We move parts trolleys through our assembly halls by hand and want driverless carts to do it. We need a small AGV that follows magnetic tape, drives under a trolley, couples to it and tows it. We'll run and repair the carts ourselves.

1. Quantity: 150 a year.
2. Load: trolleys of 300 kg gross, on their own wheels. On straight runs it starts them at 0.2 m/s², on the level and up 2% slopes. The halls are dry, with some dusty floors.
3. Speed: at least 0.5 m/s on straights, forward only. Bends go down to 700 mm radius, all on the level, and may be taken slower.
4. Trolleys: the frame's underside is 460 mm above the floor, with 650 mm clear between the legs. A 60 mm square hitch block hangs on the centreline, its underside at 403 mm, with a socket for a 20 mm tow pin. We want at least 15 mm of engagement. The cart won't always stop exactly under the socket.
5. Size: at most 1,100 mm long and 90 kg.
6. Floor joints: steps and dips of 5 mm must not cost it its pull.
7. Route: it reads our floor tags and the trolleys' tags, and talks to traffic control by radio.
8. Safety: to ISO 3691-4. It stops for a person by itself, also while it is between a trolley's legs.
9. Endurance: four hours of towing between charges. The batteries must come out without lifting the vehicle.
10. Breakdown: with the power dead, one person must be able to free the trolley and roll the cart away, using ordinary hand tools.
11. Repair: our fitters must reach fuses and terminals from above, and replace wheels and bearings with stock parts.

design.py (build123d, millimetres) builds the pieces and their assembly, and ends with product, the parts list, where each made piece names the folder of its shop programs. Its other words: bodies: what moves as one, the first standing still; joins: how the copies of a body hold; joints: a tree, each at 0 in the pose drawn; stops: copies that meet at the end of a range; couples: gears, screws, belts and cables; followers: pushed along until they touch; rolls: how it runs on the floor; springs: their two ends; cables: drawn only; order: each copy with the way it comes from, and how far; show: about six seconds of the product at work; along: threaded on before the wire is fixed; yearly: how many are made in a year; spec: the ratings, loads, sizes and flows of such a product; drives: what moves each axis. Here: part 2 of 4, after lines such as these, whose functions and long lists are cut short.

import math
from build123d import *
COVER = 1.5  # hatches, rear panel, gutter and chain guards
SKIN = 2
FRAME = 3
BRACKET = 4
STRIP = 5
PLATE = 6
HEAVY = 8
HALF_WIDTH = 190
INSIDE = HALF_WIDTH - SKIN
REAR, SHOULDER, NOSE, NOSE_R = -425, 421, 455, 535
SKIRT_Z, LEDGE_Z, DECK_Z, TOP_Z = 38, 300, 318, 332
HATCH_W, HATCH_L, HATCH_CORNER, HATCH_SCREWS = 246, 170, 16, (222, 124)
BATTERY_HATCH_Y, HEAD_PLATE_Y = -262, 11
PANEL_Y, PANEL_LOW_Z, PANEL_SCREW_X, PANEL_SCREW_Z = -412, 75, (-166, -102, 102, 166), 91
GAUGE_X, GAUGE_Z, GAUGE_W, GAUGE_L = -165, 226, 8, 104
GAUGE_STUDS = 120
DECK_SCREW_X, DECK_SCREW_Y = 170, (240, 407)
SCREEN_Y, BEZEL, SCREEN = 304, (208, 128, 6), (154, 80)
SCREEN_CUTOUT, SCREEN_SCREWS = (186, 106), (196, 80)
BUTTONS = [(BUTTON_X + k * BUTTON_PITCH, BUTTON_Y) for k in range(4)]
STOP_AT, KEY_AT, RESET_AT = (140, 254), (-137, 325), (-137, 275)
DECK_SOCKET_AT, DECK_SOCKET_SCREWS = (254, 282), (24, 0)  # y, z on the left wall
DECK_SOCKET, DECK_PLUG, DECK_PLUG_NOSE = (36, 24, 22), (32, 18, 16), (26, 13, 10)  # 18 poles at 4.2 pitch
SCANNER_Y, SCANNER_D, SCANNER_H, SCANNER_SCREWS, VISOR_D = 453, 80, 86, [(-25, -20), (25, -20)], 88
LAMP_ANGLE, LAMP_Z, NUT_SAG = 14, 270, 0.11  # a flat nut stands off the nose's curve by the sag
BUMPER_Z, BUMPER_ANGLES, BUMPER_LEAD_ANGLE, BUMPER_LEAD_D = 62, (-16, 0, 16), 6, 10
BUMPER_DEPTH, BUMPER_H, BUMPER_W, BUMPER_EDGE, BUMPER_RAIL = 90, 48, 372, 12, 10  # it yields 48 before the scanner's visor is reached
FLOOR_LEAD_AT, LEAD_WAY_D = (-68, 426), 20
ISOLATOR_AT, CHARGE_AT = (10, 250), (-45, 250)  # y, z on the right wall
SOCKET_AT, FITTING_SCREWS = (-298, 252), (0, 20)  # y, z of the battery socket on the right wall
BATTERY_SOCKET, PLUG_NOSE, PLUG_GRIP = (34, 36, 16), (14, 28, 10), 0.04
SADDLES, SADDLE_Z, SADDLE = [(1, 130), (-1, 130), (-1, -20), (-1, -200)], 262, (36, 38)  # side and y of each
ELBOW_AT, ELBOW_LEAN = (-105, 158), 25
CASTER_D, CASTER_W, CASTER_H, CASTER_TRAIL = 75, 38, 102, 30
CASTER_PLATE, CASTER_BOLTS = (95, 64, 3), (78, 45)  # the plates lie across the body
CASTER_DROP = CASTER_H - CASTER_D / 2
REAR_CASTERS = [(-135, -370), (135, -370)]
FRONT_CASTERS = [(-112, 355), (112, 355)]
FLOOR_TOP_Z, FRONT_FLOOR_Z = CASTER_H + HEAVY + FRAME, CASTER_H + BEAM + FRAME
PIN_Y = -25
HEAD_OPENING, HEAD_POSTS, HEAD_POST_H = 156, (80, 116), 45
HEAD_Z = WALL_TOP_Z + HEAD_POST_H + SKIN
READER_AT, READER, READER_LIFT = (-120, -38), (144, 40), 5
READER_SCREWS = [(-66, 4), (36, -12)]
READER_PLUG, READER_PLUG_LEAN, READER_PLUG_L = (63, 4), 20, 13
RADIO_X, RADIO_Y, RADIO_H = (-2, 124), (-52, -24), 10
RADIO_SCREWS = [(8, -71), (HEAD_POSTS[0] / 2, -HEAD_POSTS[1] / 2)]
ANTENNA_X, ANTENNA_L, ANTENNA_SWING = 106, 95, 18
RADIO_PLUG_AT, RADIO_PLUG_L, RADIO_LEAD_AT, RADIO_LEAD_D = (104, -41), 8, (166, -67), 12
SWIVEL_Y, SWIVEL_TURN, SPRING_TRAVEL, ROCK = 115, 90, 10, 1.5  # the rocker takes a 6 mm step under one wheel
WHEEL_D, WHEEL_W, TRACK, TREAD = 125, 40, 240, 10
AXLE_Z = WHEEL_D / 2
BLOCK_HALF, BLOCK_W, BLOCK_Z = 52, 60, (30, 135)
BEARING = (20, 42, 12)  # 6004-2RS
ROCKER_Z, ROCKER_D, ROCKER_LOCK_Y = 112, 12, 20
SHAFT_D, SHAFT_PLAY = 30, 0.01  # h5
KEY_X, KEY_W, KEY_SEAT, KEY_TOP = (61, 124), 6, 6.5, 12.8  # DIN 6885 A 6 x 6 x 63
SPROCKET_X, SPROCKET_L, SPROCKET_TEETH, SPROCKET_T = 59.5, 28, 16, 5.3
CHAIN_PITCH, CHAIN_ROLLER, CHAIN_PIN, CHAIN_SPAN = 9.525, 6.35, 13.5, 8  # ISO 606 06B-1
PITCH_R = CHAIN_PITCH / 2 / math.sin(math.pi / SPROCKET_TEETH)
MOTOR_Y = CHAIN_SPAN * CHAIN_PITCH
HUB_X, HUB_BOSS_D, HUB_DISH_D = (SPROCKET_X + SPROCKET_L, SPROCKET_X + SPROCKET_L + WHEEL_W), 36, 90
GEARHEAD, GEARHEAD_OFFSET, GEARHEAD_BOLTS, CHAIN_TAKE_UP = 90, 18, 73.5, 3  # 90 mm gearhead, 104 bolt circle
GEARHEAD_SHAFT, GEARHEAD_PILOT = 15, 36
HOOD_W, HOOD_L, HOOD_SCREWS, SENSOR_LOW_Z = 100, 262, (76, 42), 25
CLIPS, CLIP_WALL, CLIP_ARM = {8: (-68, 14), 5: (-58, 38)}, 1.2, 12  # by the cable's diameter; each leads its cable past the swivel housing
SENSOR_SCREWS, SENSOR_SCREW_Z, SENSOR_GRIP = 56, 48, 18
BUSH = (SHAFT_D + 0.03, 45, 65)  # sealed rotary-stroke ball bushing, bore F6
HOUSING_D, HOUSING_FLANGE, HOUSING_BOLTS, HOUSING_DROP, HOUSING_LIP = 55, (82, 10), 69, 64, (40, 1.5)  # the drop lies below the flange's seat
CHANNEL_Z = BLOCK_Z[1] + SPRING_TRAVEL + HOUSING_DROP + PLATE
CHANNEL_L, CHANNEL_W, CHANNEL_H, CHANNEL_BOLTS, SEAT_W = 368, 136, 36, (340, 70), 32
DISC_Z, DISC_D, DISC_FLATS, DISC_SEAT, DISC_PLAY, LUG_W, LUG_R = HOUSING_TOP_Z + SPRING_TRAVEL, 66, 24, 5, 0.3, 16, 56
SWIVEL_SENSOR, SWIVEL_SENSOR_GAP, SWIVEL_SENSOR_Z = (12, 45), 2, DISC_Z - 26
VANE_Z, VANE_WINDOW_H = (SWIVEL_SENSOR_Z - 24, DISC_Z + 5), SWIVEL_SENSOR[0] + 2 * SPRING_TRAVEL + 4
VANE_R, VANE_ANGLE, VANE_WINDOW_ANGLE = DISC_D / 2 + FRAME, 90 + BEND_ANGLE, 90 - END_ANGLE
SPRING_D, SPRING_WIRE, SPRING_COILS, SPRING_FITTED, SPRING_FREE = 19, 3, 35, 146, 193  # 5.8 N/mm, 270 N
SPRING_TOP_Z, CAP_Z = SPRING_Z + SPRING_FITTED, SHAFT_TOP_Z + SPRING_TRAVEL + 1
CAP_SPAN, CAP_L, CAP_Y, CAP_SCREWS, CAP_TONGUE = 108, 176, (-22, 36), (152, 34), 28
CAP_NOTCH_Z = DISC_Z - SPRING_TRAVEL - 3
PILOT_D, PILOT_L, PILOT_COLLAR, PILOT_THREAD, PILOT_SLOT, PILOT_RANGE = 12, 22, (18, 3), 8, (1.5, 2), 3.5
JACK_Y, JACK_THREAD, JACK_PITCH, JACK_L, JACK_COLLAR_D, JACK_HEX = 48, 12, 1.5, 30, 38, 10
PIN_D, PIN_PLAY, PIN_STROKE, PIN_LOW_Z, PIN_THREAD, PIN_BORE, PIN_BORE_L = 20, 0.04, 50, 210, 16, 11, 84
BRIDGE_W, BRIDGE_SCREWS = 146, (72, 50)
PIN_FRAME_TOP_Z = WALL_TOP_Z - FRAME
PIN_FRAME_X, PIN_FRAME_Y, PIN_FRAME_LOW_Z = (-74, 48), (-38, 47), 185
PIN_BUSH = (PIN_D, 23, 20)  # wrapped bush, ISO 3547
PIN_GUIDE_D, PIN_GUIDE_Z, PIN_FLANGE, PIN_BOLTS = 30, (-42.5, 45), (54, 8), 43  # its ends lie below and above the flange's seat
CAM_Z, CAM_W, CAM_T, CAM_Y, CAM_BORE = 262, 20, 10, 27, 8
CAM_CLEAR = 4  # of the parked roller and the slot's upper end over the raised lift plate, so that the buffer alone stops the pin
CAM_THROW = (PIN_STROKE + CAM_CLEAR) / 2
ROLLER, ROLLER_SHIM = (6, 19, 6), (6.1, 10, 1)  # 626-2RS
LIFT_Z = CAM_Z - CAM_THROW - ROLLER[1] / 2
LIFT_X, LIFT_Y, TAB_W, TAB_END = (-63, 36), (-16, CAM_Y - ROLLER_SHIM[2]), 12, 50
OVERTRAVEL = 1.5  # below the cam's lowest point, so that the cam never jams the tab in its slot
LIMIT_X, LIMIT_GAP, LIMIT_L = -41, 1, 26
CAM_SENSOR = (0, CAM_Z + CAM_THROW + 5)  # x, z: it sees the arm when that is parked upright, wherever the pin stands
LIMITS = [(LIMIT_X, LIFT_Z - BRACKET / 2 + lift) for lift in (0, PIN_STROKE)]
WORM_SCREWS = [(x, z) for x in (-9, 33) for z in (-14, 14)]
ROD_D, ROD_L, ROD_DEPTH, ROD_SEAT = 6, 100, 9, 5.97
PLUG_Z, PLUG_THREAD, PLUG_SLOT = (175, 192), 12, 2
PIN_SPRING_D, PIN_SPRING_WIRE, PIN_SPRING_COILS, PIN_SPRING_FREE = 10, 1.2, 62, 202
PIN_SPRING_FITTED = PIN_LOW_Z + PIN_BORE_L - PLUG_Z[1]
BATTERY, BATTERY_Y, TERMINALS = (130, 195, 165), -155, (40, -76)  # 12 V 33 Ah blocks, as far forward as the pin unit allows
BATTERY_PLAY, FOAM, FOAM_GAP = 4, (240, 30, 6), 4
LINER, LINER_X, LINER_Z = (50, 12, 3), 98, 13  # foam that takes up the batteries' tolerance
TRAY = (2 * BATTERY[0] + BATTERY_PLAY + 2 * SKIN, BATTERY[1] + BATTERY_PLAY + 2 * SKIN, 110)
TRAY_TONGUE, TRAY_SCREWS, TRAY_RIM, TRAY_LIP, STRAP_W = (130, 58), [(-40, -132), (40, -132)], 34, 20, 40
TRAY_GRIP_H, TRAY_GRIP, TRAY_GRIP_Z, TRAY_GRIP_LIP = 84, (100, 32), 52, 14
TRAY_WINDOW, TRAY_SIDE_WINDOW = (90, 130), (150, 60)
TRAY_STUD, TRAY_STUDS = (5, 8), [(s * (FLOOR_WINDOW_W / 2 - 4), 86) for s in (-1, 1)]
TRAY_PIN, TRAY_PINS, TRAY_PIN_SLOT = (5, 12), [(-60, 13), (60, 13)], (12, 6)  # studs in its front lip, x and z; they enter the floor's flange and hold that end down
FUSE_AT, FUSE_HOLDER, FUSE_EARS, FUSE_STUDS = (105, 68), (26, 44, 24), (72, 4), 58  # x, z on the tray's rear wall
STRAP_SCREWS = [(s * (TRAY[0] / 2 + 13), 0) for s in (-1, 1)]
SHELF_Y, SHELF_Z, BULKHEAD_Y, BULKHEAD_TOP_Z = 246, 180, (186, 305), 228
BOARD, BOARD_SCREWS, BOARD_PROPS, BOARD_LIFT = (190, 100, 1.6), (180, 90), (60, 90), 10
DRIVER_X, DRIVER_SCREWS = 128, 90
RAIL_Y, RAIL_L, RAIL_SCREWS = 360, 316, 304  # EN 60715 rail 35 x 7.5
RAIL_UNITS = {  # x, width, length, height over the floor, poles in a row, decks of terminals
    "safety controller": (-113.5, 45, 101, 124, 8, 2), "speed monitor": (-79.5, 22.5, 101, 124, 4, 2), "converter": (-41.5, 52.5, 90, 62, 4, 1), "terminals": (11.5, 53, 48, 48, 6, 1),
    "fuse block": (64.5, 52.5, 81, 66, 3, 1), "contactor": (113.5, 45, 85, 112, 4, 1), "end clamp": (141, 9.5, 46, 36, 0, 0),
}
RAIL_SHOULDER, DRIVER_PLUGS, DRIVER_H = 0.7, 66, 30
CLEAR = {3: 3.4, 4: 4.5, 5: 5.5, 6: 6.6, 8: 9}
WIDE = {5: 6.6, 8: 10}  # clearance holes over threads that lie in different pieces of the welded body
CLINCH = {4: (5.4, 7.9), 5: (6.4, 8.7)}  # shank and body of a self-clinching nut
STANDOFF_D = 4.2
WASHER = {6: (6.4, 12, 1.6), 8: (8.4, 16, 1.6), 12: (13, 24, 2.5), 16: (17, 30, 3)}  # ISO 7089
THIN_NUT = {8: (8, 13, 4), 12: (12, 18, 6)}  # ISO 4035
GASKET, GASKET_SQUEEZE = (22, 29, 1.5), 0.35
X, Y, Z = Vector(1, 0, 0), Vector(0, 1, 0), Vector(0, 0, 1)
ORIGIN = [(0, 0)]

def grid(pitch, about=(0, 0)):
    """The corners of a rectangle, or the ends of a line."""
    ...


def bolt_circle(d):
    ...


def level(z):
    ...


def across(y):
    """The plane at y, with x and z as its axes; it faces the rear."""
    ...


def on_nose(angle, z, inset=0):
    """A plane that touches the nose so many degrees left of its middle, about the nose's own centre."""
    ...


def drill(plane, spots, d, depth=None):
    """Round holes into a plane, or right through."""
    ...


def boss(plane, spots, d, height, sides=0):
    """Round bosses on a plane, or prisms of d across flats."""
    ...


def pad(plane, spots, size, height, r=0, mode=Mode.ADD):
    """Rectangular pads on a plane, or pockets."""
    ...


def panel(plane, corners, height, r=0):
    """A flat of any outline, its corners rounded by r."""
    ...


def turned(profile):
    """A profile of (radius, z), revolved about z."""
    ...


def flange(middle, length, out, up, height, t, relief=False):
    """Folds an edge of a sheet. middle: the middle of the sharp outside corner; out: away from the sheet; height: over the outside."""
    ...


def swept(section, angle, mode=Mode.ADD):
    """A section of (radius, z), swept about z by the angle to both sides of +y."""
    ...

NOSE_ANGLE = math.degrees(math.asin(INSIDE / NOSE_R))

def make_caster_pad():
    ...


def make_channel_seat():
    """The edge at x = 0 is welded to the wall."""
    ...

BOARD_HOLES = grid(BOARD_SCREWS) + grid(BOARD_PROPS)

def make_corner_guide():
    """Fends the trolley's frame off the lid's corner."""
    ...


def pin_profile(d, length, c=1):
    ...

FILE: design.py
ROCKER_PROFILE = pin_profile(ROCKER_D - 0.04, BLOCK_W - 2)


def make_rocker_pin():
    with BuildPart() as pin:
        turned(ROCKER_PROFILE)
    return pin.part


CAP_HOLES = grid(CAP_SCREWS, (0, sum(CAP_Y) / 2))


def make_channel():
    """The origin lies on its top, on the swivel axis."""
    with BuildPart() as channel:
        pad(Plane.XY, ORIGIN, (CHANNEL_L, CHANNEL_W), -PLATE)
        for out in (Y, -Y):
            flange(out * CHANNEL_W / 2, CHANNEL_L, out, -Z, CHANNEL_H, PLATE)
        drill(Plane.XY, ORIGIN, HOUSING_D + 0.2)
        drill(Plane.XY, bolt_circle(HOUSING_BOLTS) + CAP_HOLES, 6)
        drill(Plane.XY, [(0, JACK_Y)], JACK_THREAD)
        drill(Plane.XY, grid(CHANNEL_BOLTS), WIDE[8])
        drill(Plane.XY, grid((2 * CABLE_WAY_X, 0)), CABLE_WAY_D)
    return channel.part


CABLE_WAY_X, CABLE_WAY_D, CABLE_GRIPS = 128, 40, {8: (5, -2.5), 5: (-7, 3.5)}  # by the cable's diameter


def make_stop_disc():
    """Sits on the shaft's two flats. It ends the shaft's drop on the housing, and its turn, by the lug, on the spring cap's legs."""
    with BuildPart() as disc:
        boss(Plane.XY, ORIGIN, DISC_D, HEAVY)
        pad(Plane.XY, [(0, -LUG_R / 2)], (LUG_W, LUG_R), HEAVY, 3)
        with BuildSketch():
            Circle((SHAFT_D + DISC_PLAY) / 2)
            Rectangle(DISC_D, DISC_FLATS + DISC_PLAY, mode=Mode.INTERSECT)
        extrude(amount=HEAVY, mode=Mode.SUBTRACT)
    return disc.part


def make_swivel_vane():
    """The swivel sensors' target, rolled and welded round the front of the stop disc; it fills their faces over the whole spring travel.
    Running straight both see it, in a bend only the one on the inside, and near the end of the turn that one looks through the window. The origin lies on the floor, on the swivel axis."""
    band = lambda inner, outer, low, top: [(inner, low), (outer, low), (outer, top), (inner, top)]
    with BuildPart() as vane:
        swept(band(VANE_R - FRAME, VANE_R, *VANE_Z), VANE_ANGLE)
        swept(band(VANE_R - 2 * FRAME, VANE_R + FRAME, SWIVEL_SENSOR_Z - VANE_WINDOW_H / 2, SWIVEL_SENSOR_Z + VANE_WINDOW_H / 2), VANE_WINDOW_ANGLE, Mode.SUBTRACT)
    return vane.part


def make_spring_cap():
    """Each leg carries a swivel sensor, and above it is cut back to the edge that stops the disc's lug. The origin lies on the channel, on the swivel axis."""
    top, width, middle = CAP_Z - CHANNEL_Z + BRACKET, CAP_Y[1] - CAP_Y[0], Y * sum(CAP_Y) / 2
    with BuildPart() as cap:
        pad(level(top), [(0, middle.Y)], (CAP_SPAN, width), -BRACKET)
        for out in (X, -X):
            flange(middle + out * CAP_SPAN / 2 + Z * top, width, out, -Z, top, BRACKET)
            flange(middle + out * (CAP_SPAN / 2 - BRACKET), width, -Z, out, (CAP_L - CAP_SPAN) / 2 + BRACKET, BRACKET)
        pad(Plane.YZ.offset(-CAP_L / 2), [((LUG_W - width) / 2, CAP_NOTCH_Z - CHANNEL_Z + top / 2)], (width, top), CAP_L, 2, Mode.SUBTRACT)
        pad(level(top), [(0, CAP_TONGUE / 2)], (CAP_TONGUE, CAP_TONGUE), -BRACKET)
        boss(level(top), ORIGIN, CAP_TONGUE, -BRACKET)
        drill(Plane.XY, CAP_HOLES, CLEAR[6])
        drill(Plane.XY, ORIGIN, PILOT_THREAD)
        drill(Plane.YZ, [(0, SWIVEL_SENSOR_Z - CHANNEL_Z)], SWIVEL_SENSOR[0])
    return cap.part


PILOT_TOP = CAP_Z + BRACKET + THIN_NUT[PILOT_THREAD][2] + PILOT_RANGE - SPRING_TOP_Z
PILOT_NOSE = [(PILOT_D / 2 - 1, -PILOT_L), (PILOT_D / 2, 1 - PILOT_L), (PILOT_D / 2, 0), (PILOT_COLLAR[0] / 2 - 0.5, 0), (PILOT_COLLAR[0] / 2, 0.5)]
PILOT_SHANK = [(PILOT_THREAD / 2 - 0.8, PILOT_TOP), (PILOT_THREAD / 2, PILOT_TOP - 0.8), (PILOT_THREAD / 2, PILOT_COLLAR[1]), (PILOT_COLLAR[0] / 2, PILOT_COLLAR[1])]
PILOT_THREAD_END = PILOT_COLLAR[1] + 2


def make_spring_pilot():
    """Seats the suspension spring. With the tyres on scales it is screwed up or down in the cap, 20 N each way, until they carry 420 N, and is locked by its nut. The origin lies on the seat."""
    with BuildPart() as pilot:
        turned([(0, -PILOT_L), *PILOT_NOSE, *PILOT_SHANK[::-1], (0, PILOT_TOP)])
        pad(level(PILOT_TOP), ORIGIN, (PILOT_THREAD + 2, PILOT_SLOT[0]), -PILOT_SLOT[1], mode=Mode.SUBTRACT)
    return pilot.part


def coil(d, wire, length):
    with BuildPart() as spring:
        boss(Plane.XY, ORIGIN, d, length)
        drill(Plane.XY, ORIGIN, d - 2 * wire)
    return spring.part


def make_suspension_spring():
    return coil(SPRING_D, SPRING_WIRE, SPRING_FITTED)


# Tow pin unit

def make_pin_frame():
    """A C whose back carries the worm gearmotor; the origin lies on the floor, on the pin's axis."""
    middle, width, back = sum(PIN_FRAME_X) / 2, PIN_FRAME_X[1] - PIN_FRAME_X[0], PIN_FRAME_Y[1]
    slot = CAM_CLEAR + PIN_STROKE + OVERTRAVEL + BRACKET
    with BuildPart() as frame:
        pad(across(back), [(middle, (PIN_FRAME_LOW_Z + PIN_FRAME_TOP_Z) / 2)], (width, PIN_FRAME_TOP_Z - PIN_FRAME_LOW_Z), PLATE)
        flange((middle, back, PIN_FRAME_TOP_Z), width, Z, -Y, back - PIN_FRAME_Y[0], PLATE)
        flange((middle, back, PIN_FRAME_LOW_Z), width, -Z, -Y, back + 20, PLATE)
        drill(level(PIN_FRAME_TOP_Z), ORIGIN, PIN_GUIDE_D + 0.3, PLATE)
        drill(level(PIN_FRAME_TOP_Z), bolt_circle(PIN_BOLTS), 5, PLATE)
        drill(level(PIN_FRAME_TOP_Z), grid(BRIDGE_SCREWS), 6, PLATE)
        drill(level(PIN_FRAME_LOW_Z + PLATE), ORIGIN, PLUG_THREAD, PLATE)
        drill(Plane.XZ, [(0, CAM_Z)], CAM_BORE + 5)
        drill(Plane.XZ, [(x, CAM_Z + z) for x, z in WORM_SCREWS], CLEAR[4])
        drill(Plane.XZ, [*LIMITS, CAM_SENSOR], 8)
        pad(across(back), [(LIFT_X[0] + TAB_W / 2, LIFT_Z + PIN_STROKE + CAM_CLEAR - slot / 2)], (TAB_W + 0.6, slot), PLATE, mode=Mode.SUBTRACT)
    return frame.part


PIN_GUIDE_R, PIN_SEAT_R = PIN_GUIDE_D / 2, PIN_BUSH[1] / 2
PIN_GUIDE_LOWER = [(PIN_GUIDE_R - 0.5, PIN_GUIDE_Z[0]), (PIN_GUIDE_R, PIN_GUIDE_Z[0] + 0.5), (PIN_GUIDE_R, 0), (PIN_FLANGE[0] / 2, 0)]
PIN_GUIDE_UPPER = [(PIN_GUIDE_R - 0.5, PIN_GUIDE_Z[1]), (PIN_GUIDE_R, PIN_GUIDE_Z[1] - 0.5), (PIN_GUIDE_R, PIN_FLANGE[1]), (PIN_FLANGE[0] / 2, PIN_FLANGE[1])]
PIN_GUIDE_INSIDE = [(PIN_SEAT_R + 0.5, PIN_GUIDE_Z[1]), (PIN_SEAT_R, PIN_GUIDE_Z[1] - 0.5), (PIN_SEAT_R, PIN_GUIDE_Z[0] + 0.5), (PIN_SEAT_R + 0.5, PIN_GUIDE_Z[0])]


def make_pin_guide():
    """Holds two plain bushes 66.5 apart, and its lower end stops the pin's buffer. The rated pull on the raised pin puts 470 N on the upper one, 1.2 MPa; a jolt of 1000 N, 4.5 MPa. The origin lies on the flange's seat."""
    with BuildPart() as guide:
        turned(PIN_GUIDE_LOWER + PIN_GUIDE_UPPER[::-1] + PIN_GUIDE_INSIDE)
        drill(Plane.XY, bolt_circle(PIN_BOLTS), CLEAR[5])
    return guide.part


PIN_R = (PIN_D - PIN_PLAY) / 2
PIN_SHOULDER_Z = LIFT_Z + WASHER[16][2]
PIN_PROFILE = [(0, HEAD_Z), (PIN_R - 2, HEAD_Z), (PIN_R, HEAD_Z - 4), (PIN_R, PIN_SHOULDER_Z), (PIN_THREAD / 2, PIN_SHOULDER_Z),
               (PIN_THREAD / 2, PIN_LOW_Z + 1), (PIN_THREAD / 2 - 1, PIN_LOW_Z), (0, PIN_LOW_Z)]
PIN_THREAD_END = LIFT_Z - 3


def make_tow_pin():
    """Raised, it stands 22 mm in a hitch block, 60 square, that hangs 403 above the floor under a trolley frame at 460: 18 over the radio and 20 beside the reader's plug.
    Only its spring holds it up, so with the power off a thumb presses it out of the hitch."""
    with BuildPart() as pin:
        turned(PIN_PROFILE)
        drill(level(PIN_LOW_Z + PIN_BORE_L), ORIGIN, PIN_BORE, PIN_BORE_L)
    return pin.part


def make_lift_plate():
    """The cam's roller presses on its top, z = 0; its tab runs in the frame's slot."""
    (left, right), (rear, front) = LIFT_X, LIFT_Y
    with BuildPart() as plate:
        panel(level(-BRACKET), [(-16, rear), (16, rear), (right, 14), (right, front), (left + TAB_W, front), (left + TAB_W, TAB_END), (left, TAB_END), (left, 12)], BRACKET, 2)
        drill(Plane.XY, ORIGIN, PIN_THREAD + 0.2)
    return plate.part


def make_cam(cross_hole=True):
    """Turns about z; its arm points to -y and carries the roller, and its set screw comes from +y."""
    with BuildPart() as cam:
        with BuildSketch():
            with Locations((0, -CAM_THROW / 2)):
                SlotCenterToCenter(CAM_THROW, CAM_W, rotation=90)
        extrude(amount=CAM_T)
        drill(Plane.XY, ORIGIN, CAM_BORE)
        drill(Plane.XY, [(0, -CAM_THROW)], ROLLER[0])
        if cross_hole:
            drill(across(0), [(0, CAM_T / 2)], 5, CAM_W / 2)
    return cam.part


PLUG_PROFILE = [(r, PLUG_Z[0] + z) for r, z in pin_profile(PLUG_THREAD, PLUG_Z[1] - PLUG_Z[0], 0.8)]


def make_spring_plug():
    """Seats the pin's spring and holds its guide rod; screwing it in sets the preload."""
    with BuildPart() as plug:
        turned(PLUG_PROFILE)
        drill(level(PLUG_Z[1]), ORIGIN, ROD_SEAT, ROD_DEPTH + 0.5)
        drill(level(PLUG_Z[1]), ORIGIN, ROD_D - 0.2, ROD_DEPTH + 1.5)
        pad(level(PLUG_Z[0]), ORIGIN, (PLUG_THREAD + 2, PLUG_SLOT), PLUG_SLOT, mode=Mode.SUBTRACT)
    return plug.part


def make_pin_spring():
    return coil(PIN_SPRING_D, PIN_SPRING_WIRE, PIN_SPRING_FITTED)


# Battery tray and controller board

def make_battery_tray():
    """Drawn out by the grip on its tongue, and carried by its rims, which lie above the pack's centre of mass.
    Two studs under it run in the floor's window and stop it, still steady, until it is lifted over."""
    width, length, height = TRAY
    notch = 2 * SKIN + 1
    tab, end = (width - TRAY_TONGUE[0]) / 2 - notch - 3, -length / 2 - TRAY_TONGUE[1]
    with BuildPart() as tray:
        pad(Plane.XY, ORIGIN, TRAY, SKIN)
        pad(Plane.XY, grid(TRAY), (2 * notch, 2 * notch), SKIN, mode=Mode.SUBTRACT)
        pad(Plane.XY, [(0, -length / 2)], (TRAY_TONGUE[0], 2 * TRAY_TONGUE[1]), SKIN)
        pad(Plane.XY, grid((TRAY_TONGUE[0] + 3, 0), (0, -length / 2)), (3, 12), SKIN, mode=Mode.SUBTRACT)
        pad(Plane.XY, grid((BATTERY[0], 0)), TRAY_WINDOW, SKIN, 10, Mode.SUBTRACT)
        flange(Y * length / 2, width - 2 * notch, Y, Z, TRAY_LIP, SKIN)
        for out, rear_wall in ((X, height), (-X, TRAY_LIP)):
            flange(out * (width / 2 - notch - tab / 2) - Y * length / 2, tab, -Y, Z, rear_wall, SKIN)
            flange(out * width / 2, length - 2 * notch, out, Z, height, SKIN)
            flange(out * (width / 2 - SKIN) + Z * height, length - 2 * notch, Z, out, TRAY_RIM, SKIN)
            pad(Plane.YZ.offset(out.X * width / 2), [(0, height / 2 + 3)], TRAY_SIDE_WINDOW, -out.X * SKIN, 10, Mode.SUBTRACT)
        flange(Y * end, TRAY_TONGUE[0], -Y, Z, TRAY_GRIP_H, SKIN)
        flange(Y * (end + SKIN) + Z * TRAY_GRIP_H, TRAY_TONGUE[0], Z, -Y, TRAY_GRIP_LIP, SKIN)
        pad(across(end), [(0, TRAY_GRIP_Z)], TRAY_GRIP, -SKIN, 12, Mode.SUBTRACT)
        drill(across(-length / 2), grid((0, FUSE_STUDS), FUSE_AT), 4, SKIN)
        drill(Plane.XY, STRAP_SCREWS, CLINCH[5][0])
        drill(Plane.XY, TRAY_SCREWS, CLEAR[5])
        drill(Plane.XY, TRAY_STUDS, TRAY_STUD[0])
        drill(across(length / 2 - SKIN), TRAY_PINS, TRAY_PIN[0], SKIN)
    return tray.part


def make_battery_strap():
    """A hat that is screwed to the tray's rims; the origin lies under its top, on the foam that presses the batteries down."""
    drop = SKIN + BATTERY[2] + FOAM_GAP - TRAY[2]
    with BuildPart() as strap:
        pad(Plane.XY, ORIGIN, (TRAY[0], STRAP_W), SKIN)
        for out in (X, -X):
            flange(out * TRAY[0] / 2 + Z * SKIN, STRAP_W, out, -Z, SKIN + drop, SKIN)
            flange(out * (TRAY[0] / 2 - SKIN) - Z * drop, STRAP_W, -Z, out, TRAY_RIM, SKIN)
        drill(Plane.XY, STRAP_SCREWS, CLEAR[5])
    return strap.part


def make_controller_board():
    with BuildPart() as board:
        pad(Plane.XY, ORIGIN, BOARD, BOARD[2])
        drill(Plane.XY, BOARD_HOLES, 3.2)
    return board.part


# Standard fasteners

CAP_HEAD = {3: (5.5, 2.5), 4: (7, 3), 5: (8.5, 4), 6: (10, 5), 8: (13, 6)}  # ISO 4762: head, key
BUTTON_HEAD = {3: (5.7, 1.65, 2), 4: (7.6, 2.2, 2.5), 5: (9.5, 2.75, 3), 6: (10.5, 3.3, 4)}  # ISO 7380: head, height, key


def shank(d, length):
    return [(d / 2, 0), (d / 2, 0.5 - length), (d / 2 - 0.5, -length), (0, -length)]


def socket(z, key, depth):
    with BuildSketch(level(z)) as hexagon:
        RegularPolygon(key / 2, 6, major_radius=False)
    extrude(hexagon.sketch, -depth, mode=Mode.SUBTRACT)


def make_cap_screw(d, length):
    head, key = CAP_HEAD[d]
    with BuildPart() as screw:
        turned([(0, d), (head / 2 - d / 10, d), (head / 2, 0.9 * d), (head / 2, 0), *shank(d, length)])
        socket(d, key, 0.55 * d)
    return screw.part


def make_button_screw(d, length):
    head, height, key = BUTTON_HEAD[d]
    with BuildPart() as screw:
        with BuildSketch(Plane.XZ):
            with BuildLine():
                Polyline((head / 2, 0.15 * height), (head / 2, 0), *shank(d, length), (0, height), (0.6 * key, height))
                RadiusArc((0.6 * key, height), (head / 2, 0.15 * height), 0.6 * head)
            make_face()
        revolve(axis=Axis.Z)
        socket(height, key, 0.6 * height)
    return screw.part


def make_hexagon_bolt(d, length, flats, height):
    with BuildPart() as bolt:
        turned([(0, 0), *shank(d, length)])
        boss(Plane.XY, ORIGIN, flats, height, 6)
    return bolt.part


def make_wing_screw(d, length):
    with BuildPart() as screw:
        turned([(0, 6.5), (4.5, 6.5), (5.5, 0), *shank(d, length)])
        panel(Plane.XZ.offset(-1), [(-4, 2), (4, 2), (12.5, 9), (10, 13), (3, 6), (-3, 6), (-10, 13), (-12.5, 9)], 2)
    return screw.part


def make_set_screw(d, length):
    with BuildPart() as screw:
        turned([(0, 0), *shank(d, length)])
        socket(0, d / 2, 0.4 * length)
    return screw.part


def make_nut(d, flats, height):
    with BuildPart() as nut:
        boss(Plane.XY, ORIGIN, flats, height, 6)
        drill(Plane.XY, ORIGIN, d)
    return nut.part


def make_ring(bore, d, height):
    with BuildPart() as ring:
        boss(Plane.XY, ORIGIN, d, height)
        drill(Plane.XY, ORIGIN, bore)
    return ring.part


def make_clinch_nut(d):
    with BuildPart() as nut:
        boss(Plane.XY, ORIGIN, CLINCH[d][1], 2)
        boss(Plane.XY, ORIGIN, CLINCH[d][0], -0.9)
        drill(Plane.XY, ORIGIN, d)
    return nut.part


def make_pin(d, length):
    with BuildPart() as pin:
        turned(pin_profile(d, length, d / 10))
    return pin.part


def make_stud(d, length):
    with BuildPart() as stud:
        boss(Plane.XY, ORIGIN, d, length)
    return stud.part


def make_head_post():
    with BuildPart() as post:
        boss(Plane.XY, ORIGIN, 7, HEAD_POST_H, 6)
        boss(Plane.XY, ORIGIN, 4, -6)
        drill(level(HEAD_POST_H), ORIGIN, 4, 12)
    return post.part


def make_key():
    with BuildPart() as key:
        with BuildSketch(Plane.YZ.offset(KEY_SEAT)):
            with Locations((0, sum(KEY_X) / 2)):
                SlotOverall(KEY_X[1] - KEY_X[0], KEY_W, rotation=90)
        extrude(amount=KEY_W)
    return key.part


# Bought units: running gear

def caster_plate():
    pad(Plane.XY, ORIGIN, CASTER_PLATE, -CASTER_PLATE[2], 7)
    drill(Plane.XY, grid(CASTER_BOLTS), CLEAR[8])


def caster_legs(top, half, trail):
    """Two pressed legs and the axle bolt."""
    inside = CASTER_W / 2 + 3
    for side in (-1, 1):
        leg = Plane.YZ.offset(side * inside)
        panel(leg, [(-half, top), (half, top), (12 - trail, -CASTER_DROP - 4), (-11 - trail, -CASTER_DROP + 5)], side * 3)
        boss(leg, [(-trail, -CASTER_DROP)], 25, side * 3)
        boss(leg, [(-trail, -CASTER_DROP)], 12, -side * 2.8)
        boss(leg.offset(side * 3), [(-trail, -CASTER_DROP)], 13, side * 6, 6)
    boss(Plane.YZ.offset(-inside), [(-trail, -CASTER_DROP)], 8, 2 * inside)


def make_rigid_fork():
    with BuildPart() as fork:
        caster_plate()
        caster_legs(-CASTER_PLATE[2], 28, 0)
    return fork.part


def make_swivel_plate():
    with BuildPart() as plate:
        caster_plate()
        turned([(0, -3), (31, -3), (29, -8), (8, -8), (8, -17.2), (16, -17.2), (14, -21), (0, -21)])
    return plate.part


def make_swivel_fork():
    with BuildPart() as fork:
        turned([(8.05, -8.05), (28, -8.05), (31, -12), (31, -17), (8.05, -17)])
        caster_legs(-16, 18, CASTER_TRAIL)
    return fork.part


def make_caster_wheel():
    with BuildPart() as wheel:
        boss(level(-CASTER_W / 2), ORIGIN, CASTER_D, CASTER_W)
        fillet(wheel.edges().filter_by(GeomType.CIRCLE), 4)
        for side in (-1, 1):
            with BuildSketch(level(side * CASTER_W / 2)):
                Circle(27)
                Circle(14, mode=Mode.SUBTRACT)
            extrude(amount=-side * 5, mode=Mode.SUBTRACT)
        drill(Plane.XY, ORIGIN, 8.08)
    return wheel.part


RIM_X, RIM_R = ((TRACK - WHEEL_W) / 2, (TRACK + WHEEL_W) / 2), WHEEL_D / 2 - TREAD


def make_wheel_hub():
    bore = BEARING[0] / 2
    with BuildPart() as hub:
        turned([(RIM_R, RIM_X[1]), (RIM_R, RIM_X[0]), (HUB_BOSS_D / 2, RIM_X[0]), (HUB_BOSS_D / 2, HUB_X[0]), (bore + 0.5, HUB_X[0]), (bore, HUB_X[0] + 0.5),
                (bore, HUB_X[1]), (HUB_DISH_D / 2, HUB_X[1]), (HUB_DISH_D / 2, RIM_X[1])])
        pad(level(HUB_X[0]), [(KEY_TOP / 2, 0)], (KEY_TOP, KEY_W), HUB_X[1] - HUB_X[0], mode=Mode.SUBTRACT)
    return hub.part


def make_tyre():
    with BuildPart() as tyre:
        boss(level(RIM_X[0]), ORIGIN, WHEEL_D, WHEEL_W)
        fillet(tyre.edges().filter_by(GeomType.CIRCLE), 3)
        drill(Plane.XY, ORIGIN, 2 * RIM_R)
    return tyre.part


GEARHEAD_HOLES = grid((GEARHEAD_BOLTS,) * 2, (GEARHEAD_OFFSET, 0))
MOTOR_LEAD = (GEARHEAD_OFFSET + 36, 0, -120)  # where the cable leaves the brake


def make_gearmotor():
    """Gearhead, finned brushless motor and brake; the origin lies on the mounting face, on the output shaft."""
    middle = [(GEARHEAD_OFFSET, 0)]
    with BuildPart() as motor:
        pad(Plane.XY, middle, (GEARHEAD,) * 2, -45, 7)
        pad(level(-45), middle, (GEARHEAD - 2,) * 2, -9, 7)
        boss(level(-54), middle, 76, -46)
        for k in range(5):
            boss(level(-58 - 9 * k), middle, 86, -4)
        boss(level(-100), middle, 60, -38)
        boss(Plane.YZ.offset(GEARHEAD_OFFSET), [MOTOR_LEAD[1:]], 16, MOTOR_LEAD[0] - GEARHEAD_OFFSET)
        boss(Plane.XY, ORIGIN, GEARHEAD_PILOT, 3)
        drill(level(3), ORIGIN, GEARHEAD_SHAFT + 0.06, 33)
        drill(Plane.XY, GEARHEAD_HOLES, 6, 14)
    return motor.part


def make_gearmotor_shaft():
    start = SPROCKET_X - BLOCK_HALF
    with BuildPart() as shaft:
        boss(level(-29.9), ORIGIN, GEARHEAD_SHAFT, 29.9 + start + SPROCKET_L + 1)
        pad(level(start), [(7, 0)], (5, 5), SPROCKET_L)  # DIN 6885 key 5 x 5
    return shaft.part


def sprocket(bore, key, key_top):
    """06B-1, the hub's end on z = 0, the keyway toward +x."""
    seat = CHAIN_ROLLER / 2 + 0.03
    boss(Plane.XY, ORIGIN, 37, SPROCKET_L - SPROCKET_T)
    with BuildSketch(level(SPROCKET_L - SPROCKET_T)) as teeth:
        Circle(PITCH_R + 1.8)
        with PolarLocations(PITCH_R, SPROCKET_TEETH):
            Circle(seat, mode=Mode.SUBTRACT)
            Polygon((-seat / 2, -0.866 * seat), (4, -6), (4, 6), (-seat / 2, 0.866 * seat), align=None, mode=Mode.SUBTRACT)
    extrude(teeth.sketch, SPROCKET_T)
    drill(Plane.XY, ORIGIN, bore)
    pad(Plane.XY, [(key_top / 2, 0)], (key_top, key), SPROCKET_L, mode=Mode.SUBTRACT)


def make_axle_sprocket():
    with BuildPart() as wheel:
        sprocket(BEARING[0], KEY_W, KEY_TOP)
    return wheel.part


def make_motor_sprocket():
    with BuildPart() as wheel:
        sprocket(GEARHEAD_SHAFT, 5, 9.8)
        drill(Plane.YZ.offset(18.5), [(0, 8)], 6, 9)
    return wheel.part


def make_chain():
    """Round the axle's sprocket at the origin and the motor's at y = MOTOR_Y."""
    turn = [math.pi * k / (SPROCKET_TEETH // 2) for k in range(SPROCKET_TEETH // 2)]
    half = [(PITCH_R, k * CHAIN_PITCH) for k in range(CHAIN_SPAN)] + [(PITCH_R * math.cos(a), MOTOR_Y + PITCH_R * math.sin(a)) for a in turn]
    pins = half + [(-x, MOTOR_Y - y) for x, y in half]
    with BuildPart() as chain:
        boss(level(-2.9), pins, CHAIN_ROLLER, 5.8)
        boss(level(-CHAIN_PIN / 2), pins, 3.3, CHAIN_PIN)
        for first, (inner, outer) in enumerate(((2.9, 4.1), (4.2, 5.3))):
            links = [(Vector(pins[k]), Vector(pins[(k + 1) % len(pins)])) for k in range(first, len(pins), 2)]
            with BuildSketch(level(inner), level(-outer)):
                with Locations(*[Location((a + b) / 2, math.degrees(math.atan2((b - a).Y, (b - a).X))) for a, b in links]):
                    SlotCenterToCenter(CHAIN_PITCH, 8.2)
            extrude(amount=outer - inner)
    return chain.part


def make_swivel_bush():
    with BuildPart() as bush:
        boss(Plane.XY, ORIGIN, *BUSH[1:])
        chamfer(bush.edges().filter_by(GeomType.CIRCLE), 0.5)
        drill(Plane.XY, ORIGIN, BUSH[0])
    return bush.part


WORM_LEAD = (100, 0, -18)


def make_worm_gearmotor():
    """The origin lies on the mounting face, on the output shaft."""
    with BuildPart() as motor:
        pad(Plane.XY, [(12, 0)], (58, 40), -34, 4)
        boss(Plane.YZ.offset(41), [WORM_LEAD[1:]], 31, WORM_LEAD[0] - 41)
        boss(Plane.XY, ORIGIN, CAM_BORE + 4.7, 2)
        drill(level(2), ORIGIN, CAM_BORE + 0.04, 27)
        drill(Plane.XY, WORM_SCREWS, 4, 9)
    return motor.part


def make_worm_shaft():
    length = PIN_FRAME_Y[1] - CAM_Y
    with BuildPart() as shaft:
        boss(level(-24.9), ORIGIN, CAM_BORE - 0.02, 24.9 + length)
        pad(level(length - 12), [(0, 4)], (CAM_BORE, 2), 12, mode=Mode.SUBTRACT)
    return shaft.part


# Bought units: sensors and electrics

def floor_sensor(size):
    """A potted housing that stands out from the hood along +z, and is screwed on from outside; y is up."""
    with BuildPart() as sensor:
        pad(Plane.XY, [(0, size[1] / 2 + SENSOR_LOW_Z - SENSOR_SCREW_Z)], size, size[2], 3)
        boss(across(size[1] + SENSOR_LOW_Z - SENSOR_SCREW_Z), [(0, 9)], 11, -8)
        drill(Plane.XY, grid((SENSOR_SCREWS, 0)), CLEAR[4])
        drill(level(SENSOR_GRIP), grid((SENSOR_SCREWS, 0)), 9, -size[2])
    return sensor.part


GUIDE_SENSOR, TAG_READER = (150, 40, 18), (80, 40, 30)


def make_guide_sensor():
    return floor_sensor(GUIDE_SENSOR)


def make_tag_reader():
    return floor_sensor(TAG_READER)


def make_proximity_sensor(d, length):
    with BuildPart() as sensor:
        boss(Plane.XY, ORIGIN, d, length)
    return sensor.part


def make_scanner():
    """The origin lies under its optical axis; it is blind to the rear."""
    r, base = SCANNER_D / 2, 40
    with BuildPart() as scanner:
        pad(Plane.XY, [(0, -r / 2)], (SCANNER_D, r), base)
        fillet(scanner.edges().filter_by(Axis.Z).group_by(Axis.Y)[0], 6)
        turned([(0, 0), (r, 0), (r, base), (r - 9, base), (r - 2, SCANNER_H - 8), (r - 2, SCANNER_H - 2), (r - 4, SCANNER_H), (0, SCANNER_H)])
        pad(level(base), [(0, 10 - r)], (44, 20), SCANNER_H - base, 4)
        drill(level(9), SCANNER_SCREWS, 4, 9)
    return scanner.part


def make_bumper():
    """A skinned foam cushion on a curved rail, with its switching strip under the front."""
    half = [(0, BUMPER_H / 2), (BUMPER_DEPTH - BUMPER_EDGE, BUMPER_H / 2), (BUMPER_DEPTH, BUMPER_H / 2 - BUMPER_EDGE)]
    with BuildPart() as bumper:
        swept([(NOSE_R + d, BUMPER_Z + z) for d, z in half + [(d, -z) for d, z in half[::-1]]], NOSE_ANGLE)
        pad(Plane.XY, [(0, NOSE_R)], (BUMPER_W, 4 * BUMPER_DEPTH), 2 * BUMPER_Z, mode=Mode.INTERSECT)
        for angle in BUMPER_ANGLES:
            drill(on_nose(angle, BUMPER_Z, -BUMPER_RAIL), ORIGIN, 5, BUMPER_RAIL + 1)
    return bumper.part


def panel_device(head, d=22, depth=40):
    """A head of the given profile over a threaded neck and a contact block."""
    turned([*head, (d / 2, 0), (d / 2, -12), (0, -12)])
    pad(level(-12), ORIGIN, (0.68 * d,) * 2, 12 - depth)


def make_button():
    with BuildPart() as button:
        panel_device([(0, 12), (11, 12), (11, 10), (13.5, 10), (14.5, 8), (14.5, 0)])
    return button.part


def make_stop_button():
    with BuildPart() as button:
        panel_device([(0, 21), (12, 20.5), (17, 18.5), (18, 16), (18, 12), (9, 11), (9, 6), (14, 6), (14, 0)])
    return button.part

def make_key_switch():
    with BuildPart() as switch:
        panel_device([(0, 8), (7, 8), (8, 6), (8, 0)], 12, 30)
        pad(level(8), ORIGIN, (4, 13), 9, 1.5)
    return switch.part


def make_reset_button():
    with BuildPart() as button:
        panel_device([(0, 7), (5, 7), (5, 5), (8, 4), (8, 0)], 12, 30)
    return button.part


def make_lamp():
    with BuildPart() as lamp:
        panel_device([(0, 12), (8, 11), (12, 8), (12.5, 3), (14.5, 3), (14.5, 0)], depth=32)
    return lamp.part


def make_horn():
    with BuildPart() as horn:
        panel_device([(0, 10), (13.5, 10), (14.5, 8), (14.5, 0)], depth=32)
        drill(level(10), ORIGIN + bolt_circle(14), 3, 4)
    return horn.part


def make_isolator():
    with BuildPart() as switch:
        panel_device([(0, 5), (16, 5), (17, 0)], depth=36)
        pad(level(5), ORIGIN, (8, 32), 9, 3)
    return switch.part


def make_charge_socket():
    with BuildPart() as inlet:
        panel_device([(0, 6), (11, 6), (11, 3), (15, 3), (15, 0)], depth=26)
        drill(level(6), grid((8, 0)), 3.5, 12)
    return inlet.part


ELBOW_REACH, ELBOW_L = 9, 24


def make_elbow_plug():
    """An angled connector; z points out of the wall, y up."""
    with BuildPart() as plug:
        turned([(0, 16), (7, 16), (8, 15), (8, 3), (10, 3), (10, 0), (8, 0), (8, -12), (0, -12)])
        boss(Plane((0, 0, ELBOW_REACH), z_dir=(0, math.cos(math.radians(ELBOW_LEAN)), math.sin(math.radians(ELBOW_LEAN)))), ORIGIN, 12, ELBOW_L)
    return plug.part


GLASS = (SCREEN[0] + 8, SCREEN[1] + 8, 2)  # lies under the bezel


def make_touch_panel():
    with BuildPart() as display:
        pad(Plane.XY, ORIGIN, BEZEL, BEZEL[2], 5)
        chamfer(display.edges().group_by(Axis.Z)[-1], 1)
        pad(Plane.XY, ORIGIN, (SCREEN_CUTOUT[0] - 1, SCREEN_CUTOUT[1] - 1), -30, 3)
        pad(level(BEZEL[2]), ORIGIN, SCREEN, -1, mode=Mode.SUBTRACT)
        pad(level(BEZEL[2] - 1), ORIGIN, GLASS, -GLASS[2], mode=Mode.SUBTRACT)
        drill(level(5), grid(SCREEN_SCREWS), 3, 5)
    return display.part


def make_touch_glass():
    with BuildPart() as glass:
        pad(level(BEZEL[2] - 1), ORIGIN, GLASS, -GLASS[2])
    return glass.part


GAUGE_DEPTH, GAUGE_PLUG_Y, GAUGE_PLUG_L = 12, 14, 14


def make_charge_gauge():
    """z points into the body; its lens fills the panel's slot."""
    with BuildPart() as gauge:
        pad(Plane.XY, ORIGIN, (16, GAUGE_STUDS + 10), 3, 3)
        pad(Plane.XY, ORIGIN, (16, GAUGE_L + 4), GAUGE_DEPTH, 2)
        pad(Plane.XY, ORIGIN, (GAUGE_W - 0.5, GAUGE_L - 0.5), -COVER, 2)
        drill(level(GAUGE_DEPTH), [(0, GAUGE_PLUG_Y)], 6, 6)
        drill(Plane.XY, grid((0, GAUGE_STUDS)), CLEAR[3])
    return gauge.part


def make_small_plug(length):
    """Its nose points to -z."""
    with BuildPart() as plug:
        turned([(0, length), (3, length), (4, length - 3), (4, 0), (3, 0), (3, -5), (0, -5)])
    return plug.part


def make_trolley_reader():
    with BuildPart() as board:
        pad(Plane.XY, ORIGIN, READER, 1.6, 2)
        pad(level(1.6), [(-30, 0)], (60, 32), 6, 5)
        boss(level(1.6), [(13, 4)], 20, 11)
        pad(level(1.6), [(57, 2)], (30, 28), 9, 1)
        drill(level(10.6), [READER_PLUG], 11, 7)
        drill(Plane.XY, READER_SCREWS, 3.2)
    return board.part


def make_reader_plug():
    with BuildPart() as plug:
        turned([(0, 17), (7, 17), (7, 10.6), (5.5, 10.6), (5.5, 3.6), (0, 3.6)])
        boss(level(14).rotated((0, -READER_PLUG_LEAN, 0)), ORIGIN, 11, READER_PLUG_L)
    return plug.part


def make_radio():
    """The origin lies on the pin's axis."""
    (left, right), (rear, front) = RADIO_X, RADIO_Y
    with BuildPart() as radio:
        panel(Plane.XY, [(left, rear), (right - 6, rear), (right, rear + 8), (right - 8, front), (left, front)], RADIO_H, 3)
        chamfer(radio.edges().group_by(Axis.Z)[-1], 1.5)
        for (x, y), width in zip(RADIO_SCREWS, (20, 32)):
            pad(Plane.XY, [(x, (y - 9 + rear + 4) / 2)], (width, rear + 4 - y + 9), FRAME, 3)
        drill(Plane.XY, RADIO_SCREWS, CLEAR[4])
        drill(across(front - 6), [(ANTENNA_X, RADIO_H / 2)], 6, 6)
        drill(level(6), [RADIO_PLUG_AT], 6, 6)
    return radio.part


def make_antenna():
    """Screwed into the radio's front along -z, and folded flat, no higher than the radio."""
    with BuildPart() as antenna:
        turned([(0, 11), (3, 11), (4.5, 9), (4.5, 0), (3, 0), (3, -5), (0, -5)])
        boss(level(7).rotated((0, ANTENNA_SWING - 90, 0)), ORIGIN, 7, ANTENNA_L)
    return antenna.part


def make_grommet(hole, bore, t):
    with BuildPart() as grommet:
        turned([(bore / 2, 1.5), (hole / 2 + 2, 1.5), (hole / 2 + 2, 0), (hole / 2, 0), (hole / 2, -t), (hole / 2 + 1, -t), (hole / 2 - 0.5, -t - 1.5), (bore / 2, -t - 1.5)])
    return grommet.part


def make_cable_grip():
    """Holds the drive unit's cables, so that the swivel doesn't pull on their terminals."""
    r = CABLE_WAY_D / 2
    with BuildPart() as grip:
        turned([(0, 1.5), (r + 2, 1.5), (r + 2, 0), (r, 0), (r, -PLATE), (r + 1, -PLATE), (r - 0.5, -PLATE - 1.5), (0, -PLATE - 1.5)])
        for d, spot in CABLE_GRIPS.items():
            drill(Plane.XY, [spot], d)
    return grip.part


def make_cable_clip(d):
    """A P-clip round a cable along y; its screw stands toward -x."""
    centre = [(0, d / 2 + CLIP_WALL)]
    with BuildPart() as clip:
        pad(Plane.XY, [(-CLIP_ARM / 2 - 2.5, 0)], (CLIP_ARM + 5, 10), 2 * CLIP_WALL)
        boss(across(5), centre, d + 2 * CLIP_WALL, 10)
        drill(Plane.XZ, centre, d)
        drill(Plane.XY, [(-CLIP_ARM, 0)], CLEAR[4])
    return clip.part


def make_cable_saddle():
    """z points out of the wall, y up."""
    with BuildPart() as saddle:
        pad(Plane.XY, ORIGIN, (25, SADDLE[0]), 2, 2)
        pad(Plane.XY, ORIGIN, (8, SADDLE[0]), SADDLE[1])
        pad(level(2), ORIGIN, (8, SADDLE[0] - 4), SADDLE[1] - 4, mode=Mode.SUBTRACT)
    return saddle.part


def make_terminal_boot():
    """Covers a battery's terminal; the cable leaves toward +x."""
    with BuildPart() as boot:
        turned([(0, 11), (10, 11), (11, 10), (11, 0), (8.8, 0), (8.8, 9.5), (0, 9.5)])
        pad(level(2), [(9, 0)], (8, 7), 7.5, mode=Mode.SUBTRACT)
    return boot.part


def make_battery_pad():
    with BuildPart() as foam:
        pad(Plane.XY, ORIGIN, FOAM, -FOAM[2])
    return foam.part


def make_tray_liner():
    with BuildPart() as foam:
        pad(Plane.XY, ORIGIN, LINER, LINER[2])
    return foam.part


def make_battery():
    width, length, height = BATTERY
    terminals = grid((2 * TERMINALS[0], 0), (0, TERMINALS[1]))
    with BuildPart() as battery:
        pad(Plane.XY, ORIGIN, BATTERY, height, 5)
        chamfer(battery.edges().filter_by(Plane.XY), 2)
        boss(level(height), terminals, 18, 3)
        boss(level(height + 3), terminals, 10, 5, 6)
    return battery.part


def make_battery_socket():
    """z points out of the wall, y up; its mouth faces +x."""
    with BuildPart() as half:
        pad(Plane.XY, ORIGIN, BATTERY_SOCKET, BATTERY_SOCKET[2], 2)
        pad(Plane.YZ.offset(BATTERY_SOCKET[0] / 2), [(0, BATTERY_SOCKET[2] / 2)], PLUG_NOSE[1:], -PLUG_NOSE[0], 3, Mode.SUBTRACT)
        drill(level(9), grid(FITTING_SCREWS), 4, 9)
    return half.part


def make_battery_plug():
    """Hangs on the pack's leads; the origin is the socket's."""
    with BuildPart() as half:
        pad(level(1), [(BATTERY_SOCKET[0], 0)], BATTERY_SOCKET, BATTERY_SOCKET[2] - 2, 2)
        pad(Plane.YZ.offset(BATTERY_SOCKET[0] / 2), [(0, BATTERY_SOCKET[2] / 2)], (PLUG_NOSE[1], PLUG_NOSE[2] + PLUG_GRIP), -PLUG_NOSE[0], 3)
    return half.part


def make_deck_socket():
    """z points out of the wall, y up; the body's leads leave its underside."""
    with BuildPart() as half:
        pad(Plane.XY, ORIGIN, DECK_SOCKET, DECK_SOCKET[2], 2)
        pad(level(DECK_SOCKET[2]), ORIGIN, DECK_PLUG_NOSE, -DECK_PLUG_NOSE[2], 2, Mode.SUBTRACT)
        drill(level(9), grid(DECK_SOCKET_SCREWS), 4, 9)
    return half.part


def make_deck_plug():
    """Hangs on the deck's leads; the origin is the socket's."""
    with BuildPart() as half:
        pad(level(DECK_SOCKET[2]), ORIGIN, DECK_PLUG, DECK_PLUG[2], 2)
        pad(level(DECK_SOCKET[2]), ORIGIN, (DECK_PLUG_NOSE[0], DECK_PLUG_NOSE[1] + PLUG_GRIP), -DECK_PLUG_NOSE[2], 2)
    return half.part


def make_main_fuse():
    """A covered holder with two ears; y is up."""
    with BuildPart() as holder:
        pad(Plane.XY, ORIGIN, (FUSE_HOLDER[0], FUSE_EARS[0]), FUSE_EARS[1], 5)
        pad(Plane.XY, ORIGIN, FUSE_HOLDER, FUSE_HOLDER[2], 3)
        drill(Plane.XY, grid((0, FUSE_STUDS)), CLEAR[4])
    return holder.part


def make_motor_driver():
    with BuildPart() as driver:
        pad(Plane.XY, ORIGIN, (60, DRIVER_SCREWS + 10), 3, 3)
        pad(level(3), ORIGIN, (60, DRIVER_SCREWS - 12), 16)
        pad(level(19), [(x, 0) for x in range(-24, 25, 8)], (2, 46), 12)
        pad(level(19), grid((0, DRIVER_PLUGS)), (52, 10), DRIVER_H - 19)
        drill(Plane.XY, grid((0, DRIVER_SCREWS)), CLEAR[4])
    return driver.part


def make_rail():
    with BuildPart() as rail:
        panel(Plane.YZ.offset(-RAIL_L / 2), [(-13.5, 0), (13.5, 0), (13.5, 6.5), (17.5, 6.5), (17.5, 7.5), (12.5, 7.5), (12.5, 1), (-12.5, 1), (-12.5, 7.5), (-17.5, 7.5), (-17.5, 6.5), (-13.5, 6.5)], RAIL_L)
        drill(Plane.XY, grid((RAIL_SCREWS, 0)), CLEAR[5])
    return rail.part


def rail_terminals(name):
    """Row by row from the left: rear and front on the shoulders, then rear and front on the top."""
    x, width, length, height, poles, decks = RAIL_UNITS[name]
    rows = [(length / 2 - 7, RAIL_SHOULDER * height), (length / 2 - 22, height)][:decks]
    return [((k + 0.5) * width / poles - width / 2, s * y, z) for y, z in rows for s in (-1, 1) for k in range(poles)]


def make_rail_unit(name):
    """A stepped housing whose sprung foot snaps under the rail's lips."""
    x, width, length, height, poles, decks = RAIL_UNITS[name]
    end, step, shoulder = length / 2, length / 2 - 15, RAIL_SHOULDER * height
    half = [(17.5, 7.5), (17.5, 6.5), (16.9, 6.5), (18, 4), (end, 4), (end, shoulder), (step, shoulder), (step, height)]
    with BuildPart() as unit:
        panel(Plane.YZ.offset(-width / 2), half + [(-y, z) for y, z in half[::-1]], width)
        for top in {z for _, _, z in rail_terminals(name)}:
            drill(level(top), [(x, y) for x, y, z in rail_terminals(name) if z == top], 4, 1)
    return unit.part


# Places

def at(x, y, z, way=Z):
    """A place whose z axis points along way."""
    return Plane((x, y, z), z_dir=way).location


def spots(plane_spots, z, way=Z, dy=0):
    return [at(x, y + dy, z, way) for x, y in plane_spots]


UNIT = Location((0, SWIVEL_Y, 0))
PIN = Location((0, PIN_Y, 0))
HEAD = Location((0, PIN_Y, HEAD_Z))
SIDES = [UNIT, UNIT * Rot(0, 0, 180)]  # right, with its motor in front; left, with its motor behind
AXLES = [side * Plane((0, 0, AXLE_Z), x_dir=Z, z_dir=X).location for side in SIDES]
MOTORS = [axle * Pos(0, -MOTOR_Y, BLOCK_HALF) for axle in AXLES]
WORM = PIN * Plane((0, PIN_FRAME_Y[1], CAM_Z), x_dir=X, z_dir=-Y).location
CAM = WORM * Pos(0, 0, PIN_FRAME_Y[1] - CAM_Y - CAM_T)
ROLLER_AT = CAM * Pos(0, -CAM_THROW, CAM_T + ROLLER_SHIM[2])
JACK_AT = UNIT * Pos(0, JACK_Y, CHANNEL_Z + WASHER[12][2])
SWIVEL_SENSORS = [side * at(VANE_R + SWIVEL_SENSOR_GAP, 0, SWIVEL_SENSOR_Z, X) for side in SIDES]
LIMIT_SWITCHES = [PIN * at(x, LIFT_Y[1] + LIMIT_GAP, z, Y) for x, z in LIMITS]
CAM_SENSOR_AT = PIN * at(CAM_SENSOR[0], CAM_Y + CAM_T + LIMIT_GAP, CAM_SENSOR[1], Y)
HOOD_TOP_Z = BLOCK_Z[1] + FRAME
NOSE_AXIS = Location((0, NOSE - NOSE_R, 0))
TRAY_AT = Location((0, BATTERY_Y, FLOOR_TOP_Z))
FUSE_PLACE = TRAY_AT * across(-TRAY[1] / 2).location * Pos(*FUSE_AT)
POLE_X = (BATTERY[0] / 2 - TERMINALS[0], BATTERY[0] / 2 + TERMINALS[0])
BOOTS = [(-POLE_X[1], -90), (-POLE_X[0], 0), (POLE_X[0], 180), (POLE_X[1], -90)]  # x, and the way the cable leaves
LINERS = [(out * (TRAY[0] / 2 - SKIN), -out) for out in (X, -X)] + [(out * (TRAY[1] / 2 - SKIN) + X * s * LINER_X, -out) for out in (Y, -Y) for s in (-1, 1)]
SHELF_AT = Location((0, SHELF_Y, SHELF_Z))
RAIL_AT = Location((0, RAIL_Y, FRONT_FLOOR_Z))
GAUGE_AT = Plane((GAUGE_X, PANEL_Y + COVER, GAUGE_Z), x_dir=-X, z_dir=Y).location
READER_PLACE = HEAD * Pos(*READER_AT, STRIP + READER_LIFT)
HOOD_ENDS = [UNIT * Plane((0, s * HOOD_L / 2, SENSOR_SCREW_Z), x_dir=X * -s, z_dir=Y * s).location for s in (1, -1)]
HATCH_SPOTS = grid(HATCH_SCREWS, (0, BATTERY_HATCH_Y)) + grid(HATCH_SCREWS, (0, HEAD_PLATE_Y))
DECK_SPOTS = [(s * DECK_SCREW_X, y) for s in (-1, 1) for y in DECK_SCREW_Y]
CASTERS = [Pos(x, y, CASTER_H) for x, y in REAR_CASTERS + FRONT_CASTERS]
CASTER_SEATS = [caster * place for caster in CASTERS for place in spots(grid(CASTER_BOLTS), -CASTER_PLATE[2], -Z)]
FLIP = Rot(180, 0, 0)


def on_wall(side, spot, inward=False):
    """A place on a side wall: z points out of its outer face, or into the body from its inner face; y is up."""
    way = X * (-side if inward else side)
    return Plane((side * (INSIDE if inward else HALF_WIDTH), *spot), x_dir=Z.cross(way), z_dir=way).location


NOSE_DEVICE_ANGLES = (LAMP_ANGLE, -LAMP_ANGLE, 0)
NOSE_DEVICES = [NOSE_AXIS * on_nose(angle, LAMP_Z, GASKET_SQUEEZE - GASKET[2]).location for angle in NOSE_DEVICE_ANGLES]
WALL_DEVICES = [on_wall(1, ISOLATOR_AT), on_wall(1, CHARGE_AT)]
DECK_SOCKET_PLACE = on_wall(-1, DECK_SOCKET_AT, inward=True)
DECK_DEVICES = spots(BUTTONS + [STOP_AT], DECK_Z)

if __name__ == "__main__":
    button = {size: make_button_screw(*size) for size in ((3, 6), (4, 6), (4, 8), (4, 10), (4, 12), (4, 16), (4, 25), (5, 8), (5, 10), (5, 12), (5, 16), (6, 10), (6, 16))}
    cap = {size: make_cap_screw(*size) for size in ((5, 14), (6, 10), (6, 16), (8, 14), (8, 16), (8, 20))}
    clinch4, clinch5 = make_clinch_nut(4), make_clinch_nut(5)
    standoff = make_ring(3, STANDOFF_D, BOARD_LIFT)
    panel_nut, small_nut, nut16 = make_nut(22, 25, 5), make_nut(12, 14, 3), make_nut(16, 24, 8)
    caster_pad, seat, guide = make_caster_pad(), make_channel_seat(), make_corner_guide()
    grommet, bush, sensor_nut, end_clamp = make_grommet(LEAD_WAY_D, LEAD_WAY_D - 4, FRAME), make_swivel_bush(), make_nut(*THIN_NUT[8]), make_rail_unit("end clamp")
    rigid_fork, swivel_plate, swivel_fork, caster_wheel = make_rigid_fork(), make_swivel_plate(), make_swivel_fork(), make_caster_wheel()
